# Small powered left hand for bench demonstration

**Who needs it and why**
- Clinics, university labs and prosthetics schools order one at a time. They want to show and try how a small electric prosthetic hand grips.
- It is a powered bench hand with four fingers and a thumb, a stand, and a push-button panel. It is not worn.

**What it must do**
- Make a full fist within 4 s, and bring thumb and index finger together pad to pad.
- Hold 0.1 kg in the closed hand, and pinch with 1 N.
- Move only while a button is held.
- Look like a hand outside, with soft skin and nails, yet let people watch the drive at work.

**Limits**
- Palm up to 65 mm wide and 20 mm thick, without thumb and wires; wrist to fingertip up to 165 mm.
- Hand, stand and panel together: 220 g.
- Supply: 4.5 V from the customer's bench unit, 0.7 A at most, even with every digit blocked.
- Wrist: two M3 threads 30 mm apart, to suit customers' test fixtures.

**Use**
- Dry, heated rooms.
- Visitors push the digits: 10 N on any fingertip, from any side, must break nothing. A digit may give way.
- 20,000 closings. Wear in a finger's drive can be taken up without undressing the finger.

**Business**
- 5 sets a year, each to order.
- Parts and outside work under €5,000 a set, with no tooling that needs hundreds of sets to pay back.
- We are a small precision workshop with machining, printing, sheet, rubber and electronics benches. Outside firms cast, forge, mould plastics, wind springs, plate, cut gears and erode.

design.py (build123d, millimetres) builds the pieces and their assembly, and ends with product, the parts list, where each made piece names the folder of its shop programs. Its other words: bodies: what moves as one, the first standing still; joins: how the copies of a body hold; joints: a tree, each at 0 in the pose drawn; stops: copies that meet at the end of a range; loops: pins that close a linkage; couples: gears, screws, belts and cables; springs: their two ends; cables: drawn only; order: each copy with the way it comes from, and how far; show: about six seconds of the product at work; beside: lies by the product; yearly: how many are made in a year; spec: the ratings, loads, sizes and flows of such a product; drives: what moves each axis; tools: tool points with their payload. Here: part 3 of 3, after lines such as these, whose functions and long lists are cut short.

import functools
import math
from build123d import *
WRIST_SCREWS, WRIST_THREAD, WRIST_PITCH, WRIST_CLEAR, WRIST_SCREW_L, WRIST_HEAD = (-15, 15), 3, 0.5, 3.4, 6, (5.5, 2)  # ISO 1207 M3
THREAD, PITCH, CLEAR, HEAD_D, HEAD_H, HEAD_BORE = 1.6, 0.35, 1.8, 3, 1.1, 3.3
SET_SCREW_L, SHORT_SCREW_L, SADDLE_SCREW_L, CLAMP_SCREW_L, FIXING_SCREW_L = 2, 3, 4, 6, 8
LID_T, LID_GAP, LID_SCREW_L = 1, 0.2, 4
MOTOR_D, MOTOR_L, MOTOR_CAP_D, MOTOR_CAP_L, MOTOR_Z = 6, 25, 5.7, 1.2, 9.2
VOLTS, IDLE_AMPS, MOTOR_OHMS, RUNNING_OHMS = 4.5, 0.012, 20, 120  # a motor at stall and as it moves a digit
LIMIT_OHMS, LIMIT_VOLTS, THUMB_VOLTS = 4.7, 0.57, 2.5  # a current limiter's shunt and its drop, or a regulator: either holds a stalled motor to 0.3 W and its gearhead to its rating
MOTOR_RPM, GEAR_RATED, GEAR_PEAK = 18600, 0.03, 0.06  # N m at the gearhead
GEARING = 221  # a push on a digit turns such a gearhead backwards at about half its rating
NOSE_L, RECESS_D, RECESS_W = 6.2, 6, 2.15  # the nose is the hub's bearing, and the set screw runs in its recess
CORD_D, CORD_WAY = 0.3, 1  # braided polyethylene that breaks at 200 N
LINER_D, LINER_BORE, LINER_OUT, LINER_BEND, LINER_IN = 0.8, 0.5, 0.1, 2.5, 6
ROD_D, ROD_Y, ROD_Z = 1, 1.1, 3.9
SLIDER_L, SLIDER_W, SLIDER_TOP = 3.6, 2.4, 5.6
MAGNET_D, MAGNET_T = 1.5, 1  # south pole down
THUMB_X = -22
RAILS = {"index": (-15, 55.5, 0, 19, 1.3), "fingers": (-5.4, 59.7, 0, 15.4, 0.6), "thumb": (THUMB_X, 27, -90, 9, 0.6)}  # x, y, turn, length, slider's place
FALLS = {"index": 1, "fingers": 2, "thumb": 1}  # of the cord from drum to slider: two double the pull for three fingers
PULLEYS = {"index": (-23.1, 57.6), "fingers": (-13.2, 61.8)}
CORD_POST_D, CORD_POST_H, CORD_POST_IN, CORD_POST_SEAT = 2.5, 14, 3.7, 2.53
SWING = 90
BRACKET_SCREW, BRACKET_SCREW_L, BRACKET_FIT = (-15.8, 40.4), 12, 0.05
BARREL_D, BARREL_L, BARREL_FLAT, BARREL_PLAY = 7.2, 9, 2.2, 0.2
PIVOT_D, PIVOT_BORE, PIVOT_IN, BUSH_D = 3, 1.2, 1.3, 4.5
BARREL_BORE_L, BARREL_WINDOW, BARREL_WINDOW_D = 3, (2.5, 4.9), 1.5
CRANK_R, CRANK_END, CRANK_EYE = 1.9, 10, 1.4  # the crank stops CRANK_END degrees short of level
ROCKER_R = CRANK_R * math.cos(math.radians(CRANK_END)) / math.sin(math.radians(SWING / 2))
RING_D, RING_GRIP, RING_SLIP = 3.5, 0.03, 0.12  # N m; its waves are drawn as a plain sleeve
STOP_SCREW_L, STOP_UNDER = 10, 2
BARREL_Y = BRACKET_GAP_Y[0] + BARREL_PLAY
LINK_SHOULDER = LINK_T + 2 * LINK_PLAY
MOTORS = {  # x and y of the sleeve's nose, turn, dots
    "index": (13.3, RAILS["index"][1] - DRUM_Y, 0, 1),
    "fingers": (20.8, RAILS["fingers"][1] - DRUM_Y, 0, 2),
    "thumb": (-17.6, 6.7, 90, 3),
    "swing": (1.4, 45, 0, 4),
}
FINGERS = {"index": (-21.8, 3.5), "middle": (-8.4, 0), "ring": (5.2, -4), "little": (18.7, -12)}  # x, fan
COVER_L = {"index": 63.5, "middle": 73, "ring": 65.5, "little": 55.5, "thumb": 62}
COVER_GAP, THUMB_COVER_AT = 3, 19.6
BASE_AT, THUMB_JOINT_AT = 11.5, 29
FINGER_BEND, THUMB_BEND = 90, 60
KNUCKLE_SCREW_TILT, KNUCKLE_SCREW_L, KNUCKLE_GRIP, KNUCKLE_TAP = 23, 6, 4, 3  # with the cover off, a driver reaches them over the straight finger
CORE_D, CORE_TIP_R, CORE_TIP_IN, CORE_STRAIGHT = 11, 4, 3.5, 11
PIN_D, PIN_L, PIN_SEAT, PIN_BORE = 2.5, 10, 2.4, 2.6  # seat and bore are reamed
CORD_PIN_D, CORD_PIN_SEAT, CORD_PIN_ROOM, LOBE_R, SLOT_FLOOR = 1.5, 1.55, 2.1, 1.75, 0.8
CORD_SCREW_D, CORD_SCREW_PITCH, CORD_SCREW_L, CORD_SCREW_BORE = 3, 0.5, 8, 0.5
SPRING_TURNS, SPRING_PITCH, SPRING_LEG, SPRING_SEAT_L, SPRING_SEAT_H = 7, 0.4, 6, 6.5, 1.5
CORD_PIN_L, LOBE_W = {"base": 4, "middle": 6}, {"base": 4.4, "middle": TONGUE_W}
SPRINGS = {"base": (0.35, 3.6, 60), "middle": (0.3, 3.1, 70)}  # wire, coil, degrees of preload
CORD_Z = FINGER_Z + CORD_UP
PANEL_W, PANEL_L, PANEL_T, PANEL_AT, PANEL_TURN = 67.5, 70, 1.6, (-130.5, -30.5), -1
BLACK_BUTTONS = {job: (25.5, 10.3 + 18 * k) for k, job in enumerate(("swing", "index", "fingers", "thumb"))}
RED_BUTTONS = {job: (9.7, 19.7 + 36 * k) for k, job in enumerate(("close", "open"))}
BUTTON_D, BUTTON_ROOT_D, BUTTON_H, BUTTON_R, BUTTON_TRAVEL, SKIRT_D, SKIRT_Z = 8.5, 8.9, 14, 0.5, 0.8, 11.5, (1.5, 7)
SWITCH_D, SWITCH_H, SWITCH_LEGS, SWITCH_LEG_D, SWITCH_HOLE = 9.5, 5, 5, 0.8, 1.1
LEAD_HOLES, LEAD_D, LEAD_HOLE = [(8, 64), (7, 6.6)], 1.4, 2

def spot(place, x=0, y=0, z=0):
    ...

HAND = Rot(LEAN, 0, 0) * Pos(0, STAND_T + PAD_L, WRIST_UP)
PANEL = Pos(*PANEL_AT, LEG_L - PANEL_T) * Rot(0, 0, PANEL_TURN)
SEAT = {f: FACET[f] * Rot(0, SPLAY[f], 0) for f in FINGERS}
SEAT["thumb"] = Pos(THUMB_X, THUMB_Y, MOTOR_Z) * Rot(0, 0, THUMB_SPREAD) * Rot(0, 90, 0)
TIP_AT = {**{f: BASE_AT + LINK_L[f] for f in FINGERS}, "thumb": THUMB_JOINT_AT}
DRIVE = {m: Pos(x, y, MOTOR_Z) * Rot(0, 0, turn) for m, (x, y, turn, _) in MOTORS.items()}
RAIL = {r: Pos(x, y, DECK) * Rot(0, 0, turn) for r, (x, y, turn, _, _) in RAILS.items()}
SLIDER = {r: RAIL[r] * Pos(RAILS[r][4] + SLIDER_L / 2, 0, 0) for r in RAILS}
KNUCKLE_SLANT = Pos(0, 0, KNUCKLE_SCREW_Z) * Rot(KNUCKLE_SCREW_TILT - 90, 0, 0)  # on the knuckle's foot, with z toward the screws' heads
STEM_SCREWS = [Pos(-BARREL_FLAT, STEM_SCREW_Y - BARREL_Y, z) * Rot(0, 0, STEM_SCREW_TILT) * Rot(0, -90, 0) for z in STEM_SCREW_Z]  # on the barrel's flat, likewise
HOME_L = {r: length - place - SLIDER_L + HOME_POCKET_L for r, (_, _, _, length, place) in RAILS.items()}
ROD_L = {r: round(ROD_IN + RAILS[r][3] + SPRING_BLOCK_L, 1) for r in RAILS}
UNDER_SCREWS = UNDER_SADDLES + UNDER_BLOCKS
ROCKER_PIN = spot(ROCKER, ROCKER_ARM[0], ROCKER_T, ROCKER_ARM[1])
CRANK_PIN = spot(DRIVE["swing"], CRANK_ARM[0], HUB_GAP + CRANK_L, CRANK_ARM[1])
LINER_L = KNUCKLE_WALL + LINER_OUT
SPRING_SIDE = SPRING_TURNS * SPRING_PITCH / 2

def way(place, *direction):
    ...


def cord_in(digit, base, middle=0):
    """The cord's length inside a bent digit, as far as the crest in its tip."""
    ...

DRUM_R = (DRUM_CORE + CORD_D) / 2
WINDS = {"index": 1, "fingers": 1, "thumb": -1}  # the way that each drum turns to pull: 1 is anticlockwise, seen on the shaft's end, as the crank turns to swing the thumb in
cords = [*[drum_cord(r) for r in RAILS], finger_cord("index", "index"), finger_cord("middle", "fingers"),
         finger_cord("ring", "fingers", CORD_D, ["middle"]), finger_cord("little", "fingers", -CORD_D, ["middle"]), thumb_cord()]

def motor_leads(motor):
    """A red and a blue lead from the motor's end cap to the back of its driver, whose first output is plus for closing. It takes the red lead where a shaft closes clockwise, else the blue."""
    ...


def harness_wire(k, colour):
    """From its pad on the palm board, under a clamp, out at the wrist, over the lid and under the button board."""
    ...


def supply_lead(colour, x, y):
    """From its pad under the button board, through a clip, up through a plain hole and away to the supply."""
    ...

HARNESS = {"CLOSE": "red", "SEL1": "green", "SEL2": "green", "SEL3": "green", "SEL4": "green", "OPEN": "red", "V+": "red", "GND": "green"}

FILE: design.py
LEAD_WAYS = {  # points on the way of each motor's leads, to its driver's first and second output
    "index": ([(10.4, 16.8, 10.2), (7.6, 18.3, 10.3)], [(11, 16, 8.4), (7.7, 19, 8.8)]),
    "fingers": ([(18.3, 22.9, 11.2), (14.5, 24.6, 12.8), (10.6, 26.8, 12.4)], [(18.8, 22, 9.8), (14.8, 25.4, 12.9), (10.6, 28.6, 12.4)]),
    "thumb": ([(16.2, 9.2, 10.8), (12.6, 12.4, 11.3)], [(17.3, 9.8, 8.6), (13.5, 12.3, 9)]),
    "swing": ([(-1, 12.3, 10.2), (-2.8, 14.3, 10.3)], [(-0.4, 12.25, 8.3), (-2.75, 14.8, 8.7)]),
}
SUPPLY_WAYS = {"red": [(-127, 32.5, 8), (-136.5, 26, 9), (-152.5, 22.5, 5), (-175, 21, 0.7)], "black": [(-129, -18.5, 9.5), (-135, -6, 11), (-146.5, 10, 8), (-161, 22.5, 2), (-175, 25, 0.7)]}
wires = [harness_wire(k, colour) for k, colour in enumerate(HARNESS.values())] + [lead for m in MOTORS for lead in motor_leads(m)]
wires += [supply_lead(colour, *at) for colour, at in zip(SUPPLY_WAYS, LEAD_HOLES)]

# The product

SCREW_NAME = "cheese head screw ISO 1207 M1.6 x {}, slotted, stainless"
thread = lambda male, start, end, d=THREAD, pitch=PITCH: {"male": male, "d": d, "pitch": pitch, "from": list(start), "to": list(end)}
made = lambda folder, material, finish, **more: {"folder": folder, "material": material, "finish": finish, **more}
bought = lambda name, material, finish, grams, **more: {"bought": name, "material": material, "finish": finish, "grams": grams, **more}
cheese = lambda length: bought(SCREW_NAME.format(length), "stainless steel 304", "stainless steel", round(0.06 + 0.013 * length, 2), threads=[thread(True, (0, 0, 0), (0, 0, -length))])
hidden = lambda length: {**cheese(length), "bought": f"cheese head screw M1.6 x {length}, hexalobular T5, stainless"}
dowel = lambda d, length: bought(f"hardened dowel pin ISO 8734 {d} x {length}, stainless", "stainless steel 420", "stainless steel", round(0.006 * d * d * length, 2))
GEARMOTOR_NAME = f"planetary gear motor 6 mm, 4.5 V 0.3 W, {GEARING}:1, 0.03 N m, clockwise with red on plus"
SWITCH_NAME = "round push button switch 11.5 x 14, through-hole, 35 V 10 mA, {}"
BRASS, STEEL, NYLON = ("brass C360", "brass"), ("stainless steel 303", "stainless steel"), ("PA12", "white plastic")
NICKEL_SILVER = ("nickel silver", "nickel silver")
TITLE = {d: d.capitalize() for d in (*SEAT, *MOTORS)}
FIRST = {"index": "First link-1", "middle": "Long first link-1", "ring": "First link-2", "little": "Short first link-1"}
MOTOR = {"index": "Finger gearmotor{}-1", "fingers": "Finger gearmotor{}-2", "thumb": "Thumb gearmotor{}-1", "swing": "Thumb gearmotor{}-2"}
SADDLE = {"index": "Saddle-1", "fingers": "Saddle-2", "thumb": "Saddle-3", "swing": "Swing saddle-1"}
BUTTONS = {f"{job} button": (f"{colour} switch-{n}", f"{colour} button-{n}", at)
           for colour, places in (("Black", BLACK_BUTTONS), ("Red", RED_BUTTONS)) for n, (job, at) in enumerate(places.items(), 1)}
number = lambda key, among: list(among).index(key) + 1
copies = lambda name, first, last: [f"{name}-{k}" for k in range(first, last + 1)]
CLIPS = ["Harness clip-1", *copies("Lead clip", 1, 2)]

FINGER_PULL = round(cord_in("middle", 0) - cord_in("middle", FINGER_BEND, FINGER_BEND), 1)  # the levers change as the joints bend, and the couples take the mean
THUMB_PULL = round(cord_in("thumb", 0) - cord_in("thumb", THUMB_BEND), 1)
BENDS = {"index": ("index base", FINGER_BEND, FINGER_PULL), "fingers": ("middle base", FINGER_BEND, FINGER_PULL), "thumb": ("thumb bend", THUMB_BEND, THUMB_PULL)}
DRUM_RATIO = {r: math.degrees(FALLS[r] * pull / DRUM_R) / bend for r, (_, bend, pull) in BENDS.items()}
LEVER = {r: math.degrees(cord_in(d, 0) - cord_in(d, 1)) for r, d in zip(RAILS, ("index", "middle", "thumb"))}  # of the cord at a straight digit's first joint, where it is least
CRANK_TURN = 180 - 2 * CRANK_END
REGULATED = ("thumb", "swing")  # they run from a regulator each; the other two have the whole supply up to their current limit
STALL_AMPS = {m: THUMB_VOLTS / MOTOR_OHMS if m in REGULATED else LIMIT_VOLTS / LIMIT_OHMS for m in MOTORS}
STALL_SHARE = {m: (STALL_AMPS[m] - IDLE_AMPS) / (VOLTS / MOTOR_OHMS - IDLE_AMPS) for m in MOTORS}  # of the motor's stall torque on the whole supply
SPEED_SHARE = {m: ((THUMB_VOLTS if m in REGULATED else VOLTS - IDLE_AMPS * LIMIT_OHMS) - IDLE_AMPS * MOTOR_OHMS) / (VOLTS - IDLE_AMPS * MOTOR_OHMS) for m in MOTORS}
EFFICIENCY = {"index": 0.73, "fingers": 0.55, "thumb": 0.75, "swing": 0.65}  # what oiled bearings, bollard, pulley, posts and liner leave

bodies, joints, stops, couples, springs, joins = {"palm": []}, [], [], [], [], []


def hinge(name, on, moves, place, axis, **more):
    joints.append({"name": name, "type": "hinge", "on": on, "moves": moves, "at": list(place.position), "axis": way(place, *axis), **more})

def digit_joint(name, on, moves, place, bend, fork, tongue, pin, spring, kind, **more):
    hinge(name, on, moves, place, (1, 0, 0), range=[0, bend], **more)
    stops.extend({"joint": name, "at": at, "between": [tongue, fork]} for at in (0, FINGER_BEND) if at <= bend)
    springs.append({"copy": spring, **{end: [body, list(spot(place, side * SPRING_SIDE, side * SPRING_LEG, -SPRINGS[kind][1] / 2))] for end, body, side in (("from", on, -1), ("to", moves, 1))}})
    joins.append([pin, fork, "press"])  # by its knurl


for k, f in enumerate(FINGERS, 1):
    tip_link, cover = f"{TITLE[f]} tip-1", f"{TITLE[f]} cover-1"
    bodies[f"{f} link"] = [FIRST[f], f"Short cord pin-{k}", f"Hinge pin-{k + 4}", f"Tip spring-{k}"]
    bodies[f"{f} tip"] = [tip_link, f"Cord pin-{k}", f"Cord screw-{k}", f"Cord nut-{k}", f"Nail-{k}"]
    digit_joint(f"{f} base", "palm", f"{f} link", HAND * SEAT[f] * Pos(0, BASE_AT, 0), FINGER_BEND, f"Knuckle-{k}", FIRST[f], f"Hinge pin-{k}", f"Return spring-{k}", "base", flexes=cover)
    digit_joint(f"{f} middle", f"{f} link", f"{f} tip", HAND * SEAT[f] * Pos(0, TIP_AT[f], 0), FINGER_BEND, FIRST[f], tip_link, f"Hinge pin-{k + 4}", f"Tip spring-{k}", "middle", flexes=cover)
    joins += [[f"Liner-{k}", "Palm case-1", "glue"], [f"Short cord pin-{k}", FIRST[f], "glue"], [f"Cord pin-{k}", tip_link, "glue"]]
    couples.append({"follows": f"{f} middle", "drive": f"{f} base", "ratio": 1, "cable": True})  # one cord bends both, against springs to match its levers; on an object they part
shared = [{"follows": f"{f} base", "drive": "fingers slide", "ratio": FINGER_BEND / FINGER_PULL, "cable": True} for f in ("ring", "little")]
bodies["thumb stem"] = ["Thumb stem-1", "Thumb barrel-1", "Rocker-1", "Tolerance ring-1", "Link bush-1", "Short screw-3", *copies("Fixing screw", 1, 2), "Thumb liner-1", "Cord pin-5", "Hinge pin-9", "Return spring-5", "Thumb cover-1"]
bodies["thumb tip"] = ["Thumb tip-1", "Short cord pin-5", "Cord screw-5", "Cord nut-5", "Nail-5"]
bodies["link"] = ["Link-1"]
hinge("thumb swing", "palm", "thumb stem", HAND * Pos(THUMB_X, BARREL_Y + BARREL_L / 2, MOTOR_Z), (0, 1, 0), range=[0, SWING])
stops += [{"joint": "thumb swing", "at": at, "between": ["Link-1", "Stop buffer-1"]} for at in (0, SWING)]
digit_joint("thumb bend", "thumb stem", "thumb tip", HAND * SEAT["thumb"] * Pos(0, THUMB_JOINT_AT, 0), THUMB_BEND, "Thumb stem-1", "Thumb tip-1", "Hinge pin-9", "Return spring-5", "base", flexes="Thumb cover-1")
joins += [["Cord pin-5", "Thumb stem-1", "glue"], ["Short cord pin-5", "Thumb tip-1", "glue"], ["Stop buffer-1", "Stop block-1", "glue"]]
joins += [["Tolerance ring-1", "Thumb barrel-1", "press"], ["Rocker-1", "Tolerance ring-1", "press"]]
for k, d in enumerate(SEAT, 1):  # a cover's bead snaps behind the root's shoulder, dry, so that it can be rolled off; on the tip it is a stretch fit
    joins += [[f"{TITLE[d]} cover-1", f"Knuckle-{k}" if d in FINGERS else "Thumb stem-1", "snap"], [f"{TITLE[d]} cover-1", f"{TITLE[d]} tip-1", "press"], [f"Nail-{k}", f"{TITLE[d]} tip-1", "glue"]]
for k, m in enumerate(MOTORS, 1):
    bodies[f"{m} shaft"] = [MOTOR[m].format(" shaft"), f"Set screw-{k}", *(["Crank-1", "Link bush-2", "Short screw-4"] if m == "swing" else [f"Drum-{k}"])]
    hinge(f"{m} motor", "palm", f"{m} shaft", HAND * DRIVE[m] * Pos(0, -NOSE_L / 2, 0), (0, 1, 0))
    joins += [[MOTOR[m].format(""), f"{TITLE[m]} sleeve-1", "glue"], [f"{TITLE[m]} sleeve-1", SADDLE[m], "solder"], [f"Driver board-{k}", "Palm board-1", "solder"]]
hinge("link eye", "swing shaft", "link", HAND * Pos(CRANK_PIN) * Pos(0, LINK_SHOULDER / 2, 0), (0, 1, 0))
for k, (r, (joint, bend, pull)) in enumerate(BENDS.items(), 1):
    bodies[f"{r} slider"] = [f"Slider-{k}", f"Magnet-{k}"]
    _, _, _, length, place = RAILS[r]
    joints.append({"name": f"{r} slide", "type": "slide", "on": "palm", "moves": f"{r} slider", "at": list(spot(HAND * SLIDER[r], 0, 0, ROD_Z)), "axis": way(HAND * RAIL[r], 1, 0, 0), "range": [-place, length - SLIDER_L - place]})
    couples.append({"follows": f"{r} slide", "drive": joint, "ratio": pull / bend, "cable": True})
    couples.append({"follows": f"{r} motor", "drive": f"{r} slide", "ratio": WINDS[r] * math.degrees(FALLS[r] / DRUM_R), "cable": True})  # the motor pulls the slider, and the springs draw it back
    springs.append({"copy": f"{TITLE[r]} slider spring-1", **{end: [body, list(spot(HAND * SLIDER[r], SLIDER_L / 2 + x, ROD_Y, ROD_Z))] for end, body, x in (("from", f"{r} slider", 0), ("to", "palm", HOME_L[r]))}})
    joins += [[f"Magnet-{k}", f"Slider-{k}", "glue"], *[[f"{TITLE[r]} rod-{n}", f"{block} block-{k}", "glue"] for n in (1, 2) for block in ("Rail", "Spring")]]
    if r in PULLEYS:
        bodies[f"{r} pulley"] = [f"Pulley-{k}"]
        hinge(f"{r} pulley", "palm", f"{r} pulley", HAND * Pos(*PULLEYS[r], CORD_Z), (0, 0, 1))
for name, (switch_copy, button_copy, at) in BUTTONS.items():
    bodies[name] = [button_copy]
    joints.append({"name": name, "type": "slide", "on": "palm", "moves": name, "at": list(spot(PANEL, *at, PANEL_T + SWITCH_H)), "axis": [0, 0, -1], "range": [0, BUTTON_TRAVEL]})
    joins.append([switch_copy, "Button board-1", "solder"])
joins += [[post, "Palm case-1", "glue"] for post in ("Lid post-1", *copies("Cord post", 1, 4), *copies("Pulley post", 1, 2))]  # retaining compound, as on gearmotors, rods, tube and bush
joins += [["Pivot tube-1", "Thumb bracket-1", "glue"], ["Thumb bush-1", "Thumb bracket-1", "glue"], ["Thumb liner-1", "Thumb stem-1", "glue"],
          ["Label-1", "Button board-1", "glue"], *[[clip, "Button board-1", "glue"] for clip in CLIPS], ["Chip socket-1", "Button board-1", "solder"],
          ["Buffer chip-1", "Chip socket-1", "press"]]  # the socket's spring contacts hold the chip


def put(names, place, *direction, travel=20, **more):
    return {"put": [names] if isinstance(names, str) else list(names), "from": way(place, *direction), "travel": travel, **more}


def drive_steps(m):
    """The sleeve is soldered to its saddle on a mandrel, which lines its nose up with the cheek."""
    k, place = number(m, MOTORS), HAND * DRIVE[m]
    return {"group": f"{m} drive", "steps": [
        {"put": [SADDLE[m]]}, put(f"{TITLE[m]} sleeve-1", place, 0, 0, 1), put("Crank-1", place, 0, 1, 0) if m == "swing" else put(f"Drum-{k}", place, 0, -1, 0, travel=25),
        put([MOTOR[m].format(""), MOTOR[m].format(" shaft")], place, 0, -1, 0), put(f"Set screw-{k}", place, 1, 0, 0)]}


def rail_steps(r):
    k, place = number(r, RAILS), HAND * RAIL[r]
    return [{"group": f"{r} slider", "steps": [{"put": [f"Slider-{k}"]}, put(f"Magnet-{k}", place, 0, 0, -1)]},
            {"group": f"{r} rail", "steps": [{"put": [f"Rail block-{k}"]}, put(copies(f"{TITLE[r]} rod", 1, 2), place, 1, 0, 0),
                                             *[put(name, place, 1, 0, 0, travel=30) for name in (f"@{r} slider", f"{TITLE[r]} slider spring-1", f"Spring block-{k}")]]}]


def screwed_in(name, first, last):
    """It drops onto its spigots, and is screwed from the back before the next piece comes."""
    return [put(name, HAND, 0, 0, 1), put(copies("Saddle screw", first, last), HAND, 0, 0, -1)]


def digit_steps(d):
    """A digit is built aside: the cord's pins are glued in, and each link goes on over its spring's leg and is pinned from the side."""
    k, place = number(d, SEAT), HAND * SEAT[d]
    if d == "thumb":
        steps, links = [{"put": ["Thumb stem-1"]}, put("Cord pin-5", place, 1, 0, 0)], [("Return spring-5", "Thumb tip-1", "Short cord pin-5", 9)]
    else:
        steps, links = [{"put": [f"Knuckle-{k}"]}], [(f"Return spring-{k}", FIRST[d], f"Short cord pin-{k}", k), (f"Tip spring-{k}", f"{TITLE[d]} tip-1", f"Cord pin-{k}", k + 4)]
    for spring, link, cord_pin, n in links:
        steps += [{"group": f"link {n}", "steps": [{"put": [link]}, put(cord_pin, place, 1, 0, 0)]},
                  put(spring, place, 0, 1, 0), put(f"@link {n}", place, 0, 1, 0), put(f"Hinge pin-{n}", place, 1, 0, 0, travel=12)]
    return {"group": f"{d} digit", "steps": [*steps, put(f"Cord nut-{k}", place, 0, 0, 1), put(f"Cord screw-{k}", place, 0, 1, 0)]}


# The screws of drives, blocks, pulleys, link, knuckles and thumb stem take thread lock, and the cords' a weak one that stays pasty; those of lid and stand stay dry, as it would craze the acrylic.
# Once bonds and thread lock have set, the journals of drums, crank, pulleys, link and thumb barrel take a drop of PTFE oil; rods and cords stay dry.
order = [  # cords are strung before the covers go on and set by their screws afterwards, and wires are laid before their clamps and clips
    {"put": ["Palm case-1"]},
    *[step for k, f in enumerate(FINGERS, 1) for step in (
        digit_steps(f), put(f"Liner-{k}", HAND * SEAT[f], 0, 1, 0), put(f"@{f} digit", HAND * SEAT[f], 0, 1, 0),
        {"put": copies("Knuckle screw", 2 * k - 1, 2 * k), "path": [list(Vector(way(HAND * SEAT[f] * turn, 0, 0, 1)) * (KNUCKLE_SCREW_L + 1)) for turn in (KNUCKLE_SLANT, Pos())]})],
    put(["Lid post-1", *copies("Cord post", 1, 4), *copies("Pulley post", 1, 2)], HAND, 0, 0, 1),
    {"group": "boards", "steps": [{"put": ["Palm board-1"]}, put(copies("Driver board", 1, 4), HAND, 0, 0, 1)]},
    put("@boards", HAND, 0, 0, 1),
    *[drive_steps(m) for m in RAILS],
    *[step for r in RAILS for step in rail_steps(r)],
    *[step for k, r in enumerate(RAILS, 1) for step in (*screwed_in(f"@{r} drive", 2 * k - 1, 2 * k), *screwed_in(f"@{r} rail", 2 * k + 7, 2 * k + 8))],
    *screwed_in("Stop block-1", len(UNDER_SCREWS), len(UNDER_SCREWS)), put(["Stop buffer-1", "Signal clamp-1", "Supply clamp-1"], HAND, 0, 0, 1),
    put(copies("Pulley", 1, 2), HAND, 0, 0, 1), put(copies("Washer", 1, 2), HAND, 0, 0, 1),
    put([*copies("Clamp screw", 1, 2), "Stop screw-1", *copies("Short screw", 1, 2)], HAND, 0, 0, 1),
    drive_steps("swing"), digit_steps("thumb"),
    {"group": "hub", "steps": [{"put": ["Thumb barrel-1"]}, put("Tolerance ring-1", HAND, 0, 1, 0)]},
    {"group": "thumb root", "steps": [
        {"put": ["Thumb bracket-1"]}, put("Thumb bush-1", HAND, 0, 1, 0), put("@hub", HAND, -1, 0, 0), put("Pivot tube-1", HAND, 0, -1, 0),
        put("Rocker-1", HAND, 0, 1, 0), put("@thumb digit", HAND, -1, 0, 0), put(copies("Fixing screw", 1, 2), HAND * STEM_SCREWS[0], 0, 0, 1),
        {"put": ["Thumb liner-1"], "in_place": "threaded"},
        *[put(name, HAND, 0, 1, 0) for name in ("Link-1", "Link bush-1", "Short screw-3")], put("@swing drive", HAND, 0, 0, -1),
        *[put(name, HAND, 0, 1, 0) for name in ("Link bush-2", "Short screw-4")]]},
    *screwed_in("@thumb root", 7, 8), put("Bracket screw-1", HAND, 0, 0, 1),  # one hand holds the bracket, the other the drive
    *[step for k, d in enumerate(SEAT, 1) for step in (put(f"{TITLE[d]} cover-1", HAND * SEAT[d], 0, 1, 0, travel=75), put(f"Nail-{k}", HAND * SEAT[d], 0, 0, -1, travel=8))],
    put("Lid-1", HAND, 0, 0, 1), put("Lid screw-1", HAND, 0, 0, 1),
    put("Stand-1", HAND, 0, -1, 0), put(copies("Wrist screw", 1, 2), HAND, 0, -1, 0),
    {"group": "panel", "steps": [
        {"put": ["Button board-1"]}, put(["Chip socket-1", "Label-1"], PANEL, 0, 0, 1), put("Buffer chip-1", PANEL, 0, 0, 1),
        *[put([switch_copy, button_copy], PANEL, 0, 0, 1) for switch_copy, button_copy, _ in BUTTONS.values()], put(CLIPS, PANEL, 0, 0, -1)]},
    put("@panel", PANEL, -1, 0, 0),
]


def press(*jobs):
    """The operator holds these buttons down, and lets go of the others."""
    return {"move": {name: BUTTON_TRAVEL if name.split()[0] in jobs else 0 for name in BUTTONS}, "seconds": 0.15}


def run(seconds, **angles):
    return {"move": {name.replace("_", " "): angle for name, angle in angles.items()}, "seconds": seconds, "steady": True}


show = [
    press("index", "fingers", "thumb", "close"), run(1.5, index_base=85, middle_base=42, thumb_bend=55), press("fingers", "close"), run(1.6, middle_base=85),
    press("index", "thumb", "open"), run(1.2, index_base=0, thumb_bend=0),
    press("swing", "close"), run(0.65, thumb_swing=80),
    press("index", "thumb", "close"), run(0.6, index_base=38, thumb_bend=26), press(),
]

product = {
    "name": "Prosthetic hand prototype with button board",
    "yearly": 5,
    "pieces": {
        "Stand": made("stand", "acrylic", "clear"),
        "Palm case": made("palm_case", "aluminium 6061-T6", "aluminium"),
        "Lid": made("lid", "acrylic", "clear pale blue"),
        "Lid post": made("lid_post", *BRASS),
        "Palm board": made("palm_board", "FR4", "#c9d0dc plastic"),
        "Driver board": made("driver_board", "FR4", "#c9d0dc plastic"),
        "Signal clamp": made("signal_clamp", "resin", "clear"),
        "Supply clamp": made("supply_clamp", "resin", "clear"),
        **{f"{TITLE[m]} sleeve": made(f"{m}_sleeve", *NICKEL_SILVER) for m in MOTORS},
        "Saddle": made("saddle", *NICKEL_SILVER),
        "Swing saddle": made("swing_saddle", *NICKEL_SILVER),
        "Drum": made("drum", *STEEL),
        "Crank": made("crank", *STEEL),
        "Rail block": made("rail_block", *NICKEL_SILVER),
        "Spring block": made("spring_block", *NICKEL_SILVER),
        **{f"{TITLE[r]} slider spring": made(f"{r}_slider_spring", "spring steel", "steel") for r in RAILS},
        "Slider": made("slider", *NICKEL_SILVER),
        "Pulley post": made("pulley_post", *STEEL),
        "Pulley": made("pulley", *BRASS),
        "Stop block": made("stop_block", *NICKEL_SILVER),
        "Stop buffer": made("stop_buffer", "rubber NBR", "#e4e0d4 rubber"),
        "Thumb bracket": made("thumb_bracket", "aluminium 6061-T6", "aluminium"),
        "Pivot tube": made("pivot_tube", *STEEL),
        "Thumb bush": made("thumb_bush", "phosphor bronze", "bronze"),
        "Thumb barrel": made("thumb_barrel", *BRASS),
        "Rocker": made("rocker", *STEEL),
        "Link": made("link", *NICKEL_SILVER),
        "Link bush": made("link_bush", *STEEL),
        "Thumb stem": made("thumb_stem", *NYLON),
        "Knuckle": made("knuckle", *NYLON),
        "First link": made("first_link", *NYLON),
        "Long first link": made("long_first_link", *NYLON),
        "Short first link": made("short_first_link", *NYLON),
        **{f"{TITLE[d]} tip": made(f"{d}_tip", *NYLON) for d in SEAT},
        "Cord screw": made("cord_screw", *BRASS, threads=[thread(True, (0, 0, 0), (0, 0, -CORD_SCREW_L), CORD_SCREW_D, CORD_SCREW_PITCH)]),
        **{f"{TITLE[d]} cover": made(f"{d}_cover", "silicone", "#ebcdb0 rubber") for d in SEAT},
        "Nail": made("nail", "resin", "#f3dfd8 plastic"),
        "Return spring": made("return_spring", "spring steel", "steel"),  # its coils are drawn as a plain ring
        "Tip spring": made("tip_spring", "spring steel", "steel"),
        "Button board": made("button_board", "FR4", "#b3a433 plastic"),
        "Label": made("label", "card", "white paper"),
        "Harness clip": made("harness_clip", "resin", "clear"),
        "Lead clip": made("lead_clip", "resin", "clear"),
        **{name: bought(GEARMOTOR_NAME, "steel", "nickel", 4.6) for name in ("Finger gearmotor", "Thumb gearmotor")},
        **{f"{name} shaft": bought(GEARMOTOR_NAME, "steel", "steel", 0.1) for name in ("Finger gearmotor", "Thumb gearmotor")},
        **{f"{TITLE[r]} rod": bought(f"ground stainless rod {ROD_D} h8, cut {ROD_L[r]:g} long", "stainless steel 304", "stainless steel", 0.1) for r in RAILS},
        "Magnet": {"bought": f"MAGNET {MAGNET_D}x{MAGNET_T}"},
        "Hinge pin": bought(f"knurled pin {PIN_D} x {PIN_L}, stainless", "stainless steel 304", "stainless steel", 0.38),  # the knurl under one end isn't drawn
        "Cord post": dowel(CORD_POST_D, CORD_POST_H), "Short cord pin": dowel(CORD_PIN_D, CORD_PIN_L["base"]), "Cord pin": dowel(CORD_PIN_D, CORD_PIN_L["middle"]),
        "Tolerance ring": bought(f"tolerance ring {PIVOT_D} x {RING_D} x {BARREL_BORE_L}, torque limiter, slips at {RING_SLIP} N m", "stainless spring steel 301", "stainless steel", 0.03),
        "Liner": bought(f"nylon tube {LINER_BORE} x {LINER_D}, cut {LINER_L} long", "PA6", "white plastic", 0.003),
        "Thumb liner": bought(f"nylon tube {LINER_BORE} x {LINER_D}, cut 11 long", "PA6", "white plastic", 0.004, flexible=True),
        "Washer": bought("washer ISO 7092 M1.6, brass", "brass C260", "brass", 0.02),
        "Saddle screw": hidden(SADDLE_SCREW_L), "Knuckle screw": hidden(KNUCKLE_SCREW_L), "Stop screw": hidden(STOP_SCREW_L),
        "Short screw": cheese(SHORT_SCREW_L), "Fixing screw": cheese(FIXING_SCREW_L),
        "Clamp screw": cheese(CLAMP_SCREW_L), "Bracket screw": cheese(BRACKET_SCREW_L),
        "Set screw": {"bought": f"ISO4026 M{THREAD}x{SET_SCREW_L}"},
        "Cord nut": {"bought": f"ISO4032 M{CORD_SCREW_D}", "finish": "stainless steel"},
        "Lid screw": {"bought": f"ISO4762 M{THREAD}x{LID_SCREW_L}", "finish": "brass"},
        "Wrist screw": bought("cheese head screw ISO 1207 M3 x 6, slotted, nylon", "PA6", "#e6e2cf plastic", 0.1, threads=[thread(True, (0, 0, 0), (0, 0, -WRIST_SCREW_L), WRIST_THREAD, WRIST_PITCH)]),
        **{f"{colour} {part}": bought(SWITCH_NAME.format(colour.lower()), "PBT", finish, 0.6) for colour, finish in (("Black", "black plastic"), ("Red", "#d8281e plastic")) for part in ("switch", "button")},
        "Chip socket": bought("IC socket DIP-16, 7.62 mm rows", "PBT", "black plastic", 0.9),
        "Buffer chip": bought("hex buffer chip CD4050BE, DIP-16, 3 to 18 V", "epoxy", "#26262a plastic", 1),
    },
    "bodies": bodies,
    "joins": joins,
    "joints": joints,
    "stops": stops,
    "loops": [{"between": ["link", "thumb stem"], "at": list(spot(HAND * Pos(ROCKER_PIN), 0, LINK_SHOULDER / 2)), "axis": way(HAND, 0, 1, 0)}],
    "couples": couples + shared,
    "springs": springs,
    # Each torque is that at the named joint alone, at its least lever: a straight digit, and the swing in mid-stroke. The three fingers on
    # one slider share the torque listed at the middle base; a finger that meets the load alone takes it all. Speeds are means, without load.
    "drives": [  # no brakes: the gearheads' friction holds a pose, and a firm grip lasts while the buttons are held, at the rated torque
        {"joint": joint, "by": [MOTOR[m].format(""), MOTOR[m].format(" shaft")], "rated": round(GEAR_RATED * ratio * EFFICIENCY[m], 3),
         "peak": round(GEAR_PEAK * STALL_SHARE[m] * ratio * EFFICIENCY[m], 3), "speed": round(6 * MOTOR_RPM * SPEED_SHARE[m] / GEARING / mean)}
        for m, joint, ratio, mean in (*[(r, BENDS[r][0], FALLS[r] * LEVER[r] / DRUM_R, DRUM_RATIO[r]) for r in RAILS], ("swing", "thumb swing", ROCKER_R / CRANK_R, CRANK_TURN / SWING))
    ],
    "tools": [{"on": "Middle tip-1", "at": list(spot(HAND * SEAT["middle"], 0, COVER_GAP + COVER_L["middle"] - 2 * CORE_TIP_IN)), "payload_kg": 0.1}],
    # V+: 4.5 V, 0.5 A with all motors stalled, from a bench supply by the red and black leads, through a 0.75 A resettable fuse on the button board.
    # Black buttons (index, fingers, thumb, swing) -> CD4050 -> harness SEL1 to SEL4 -> palm board -> wake the DRV8837 on driver boards 1 to 4 (1.8 A each).
    # Red buttons -> CD4050 -> harness CLOSE and OPEN -> both inputs of all four drivers. With the buttons released no motor has current.
    # Each motor has a red and a blue lead from its driver. Index and fingers each run through a current limiter, which passes the whole supply to a running
    # motor and never more than 0.12 A. Thumb and swing run from 2.5 V regulators. So all four stall at 0.12 A, 0.3 W and the gearhead's rated torque, for any time.
    # Six Hall switches on the palm board, two under each rail, pull their driver's input low at the ends of the slider's travel. A spring pushes each
    # slider home, and 0.6 mm or more past its switch, whatever the digit does, so that no drum runs out of cord. The swing ends on a rubber buffer.
    "cables": [{"d": CORD_D, "finish": "#d0405a plastic", "through": nodes} for nodes in cords] + wires,
    "order": order,
    "show": show,
    "beside": ["Button board-1"],
    "spec": {"grams": 207, "volts": VOLTS},
}
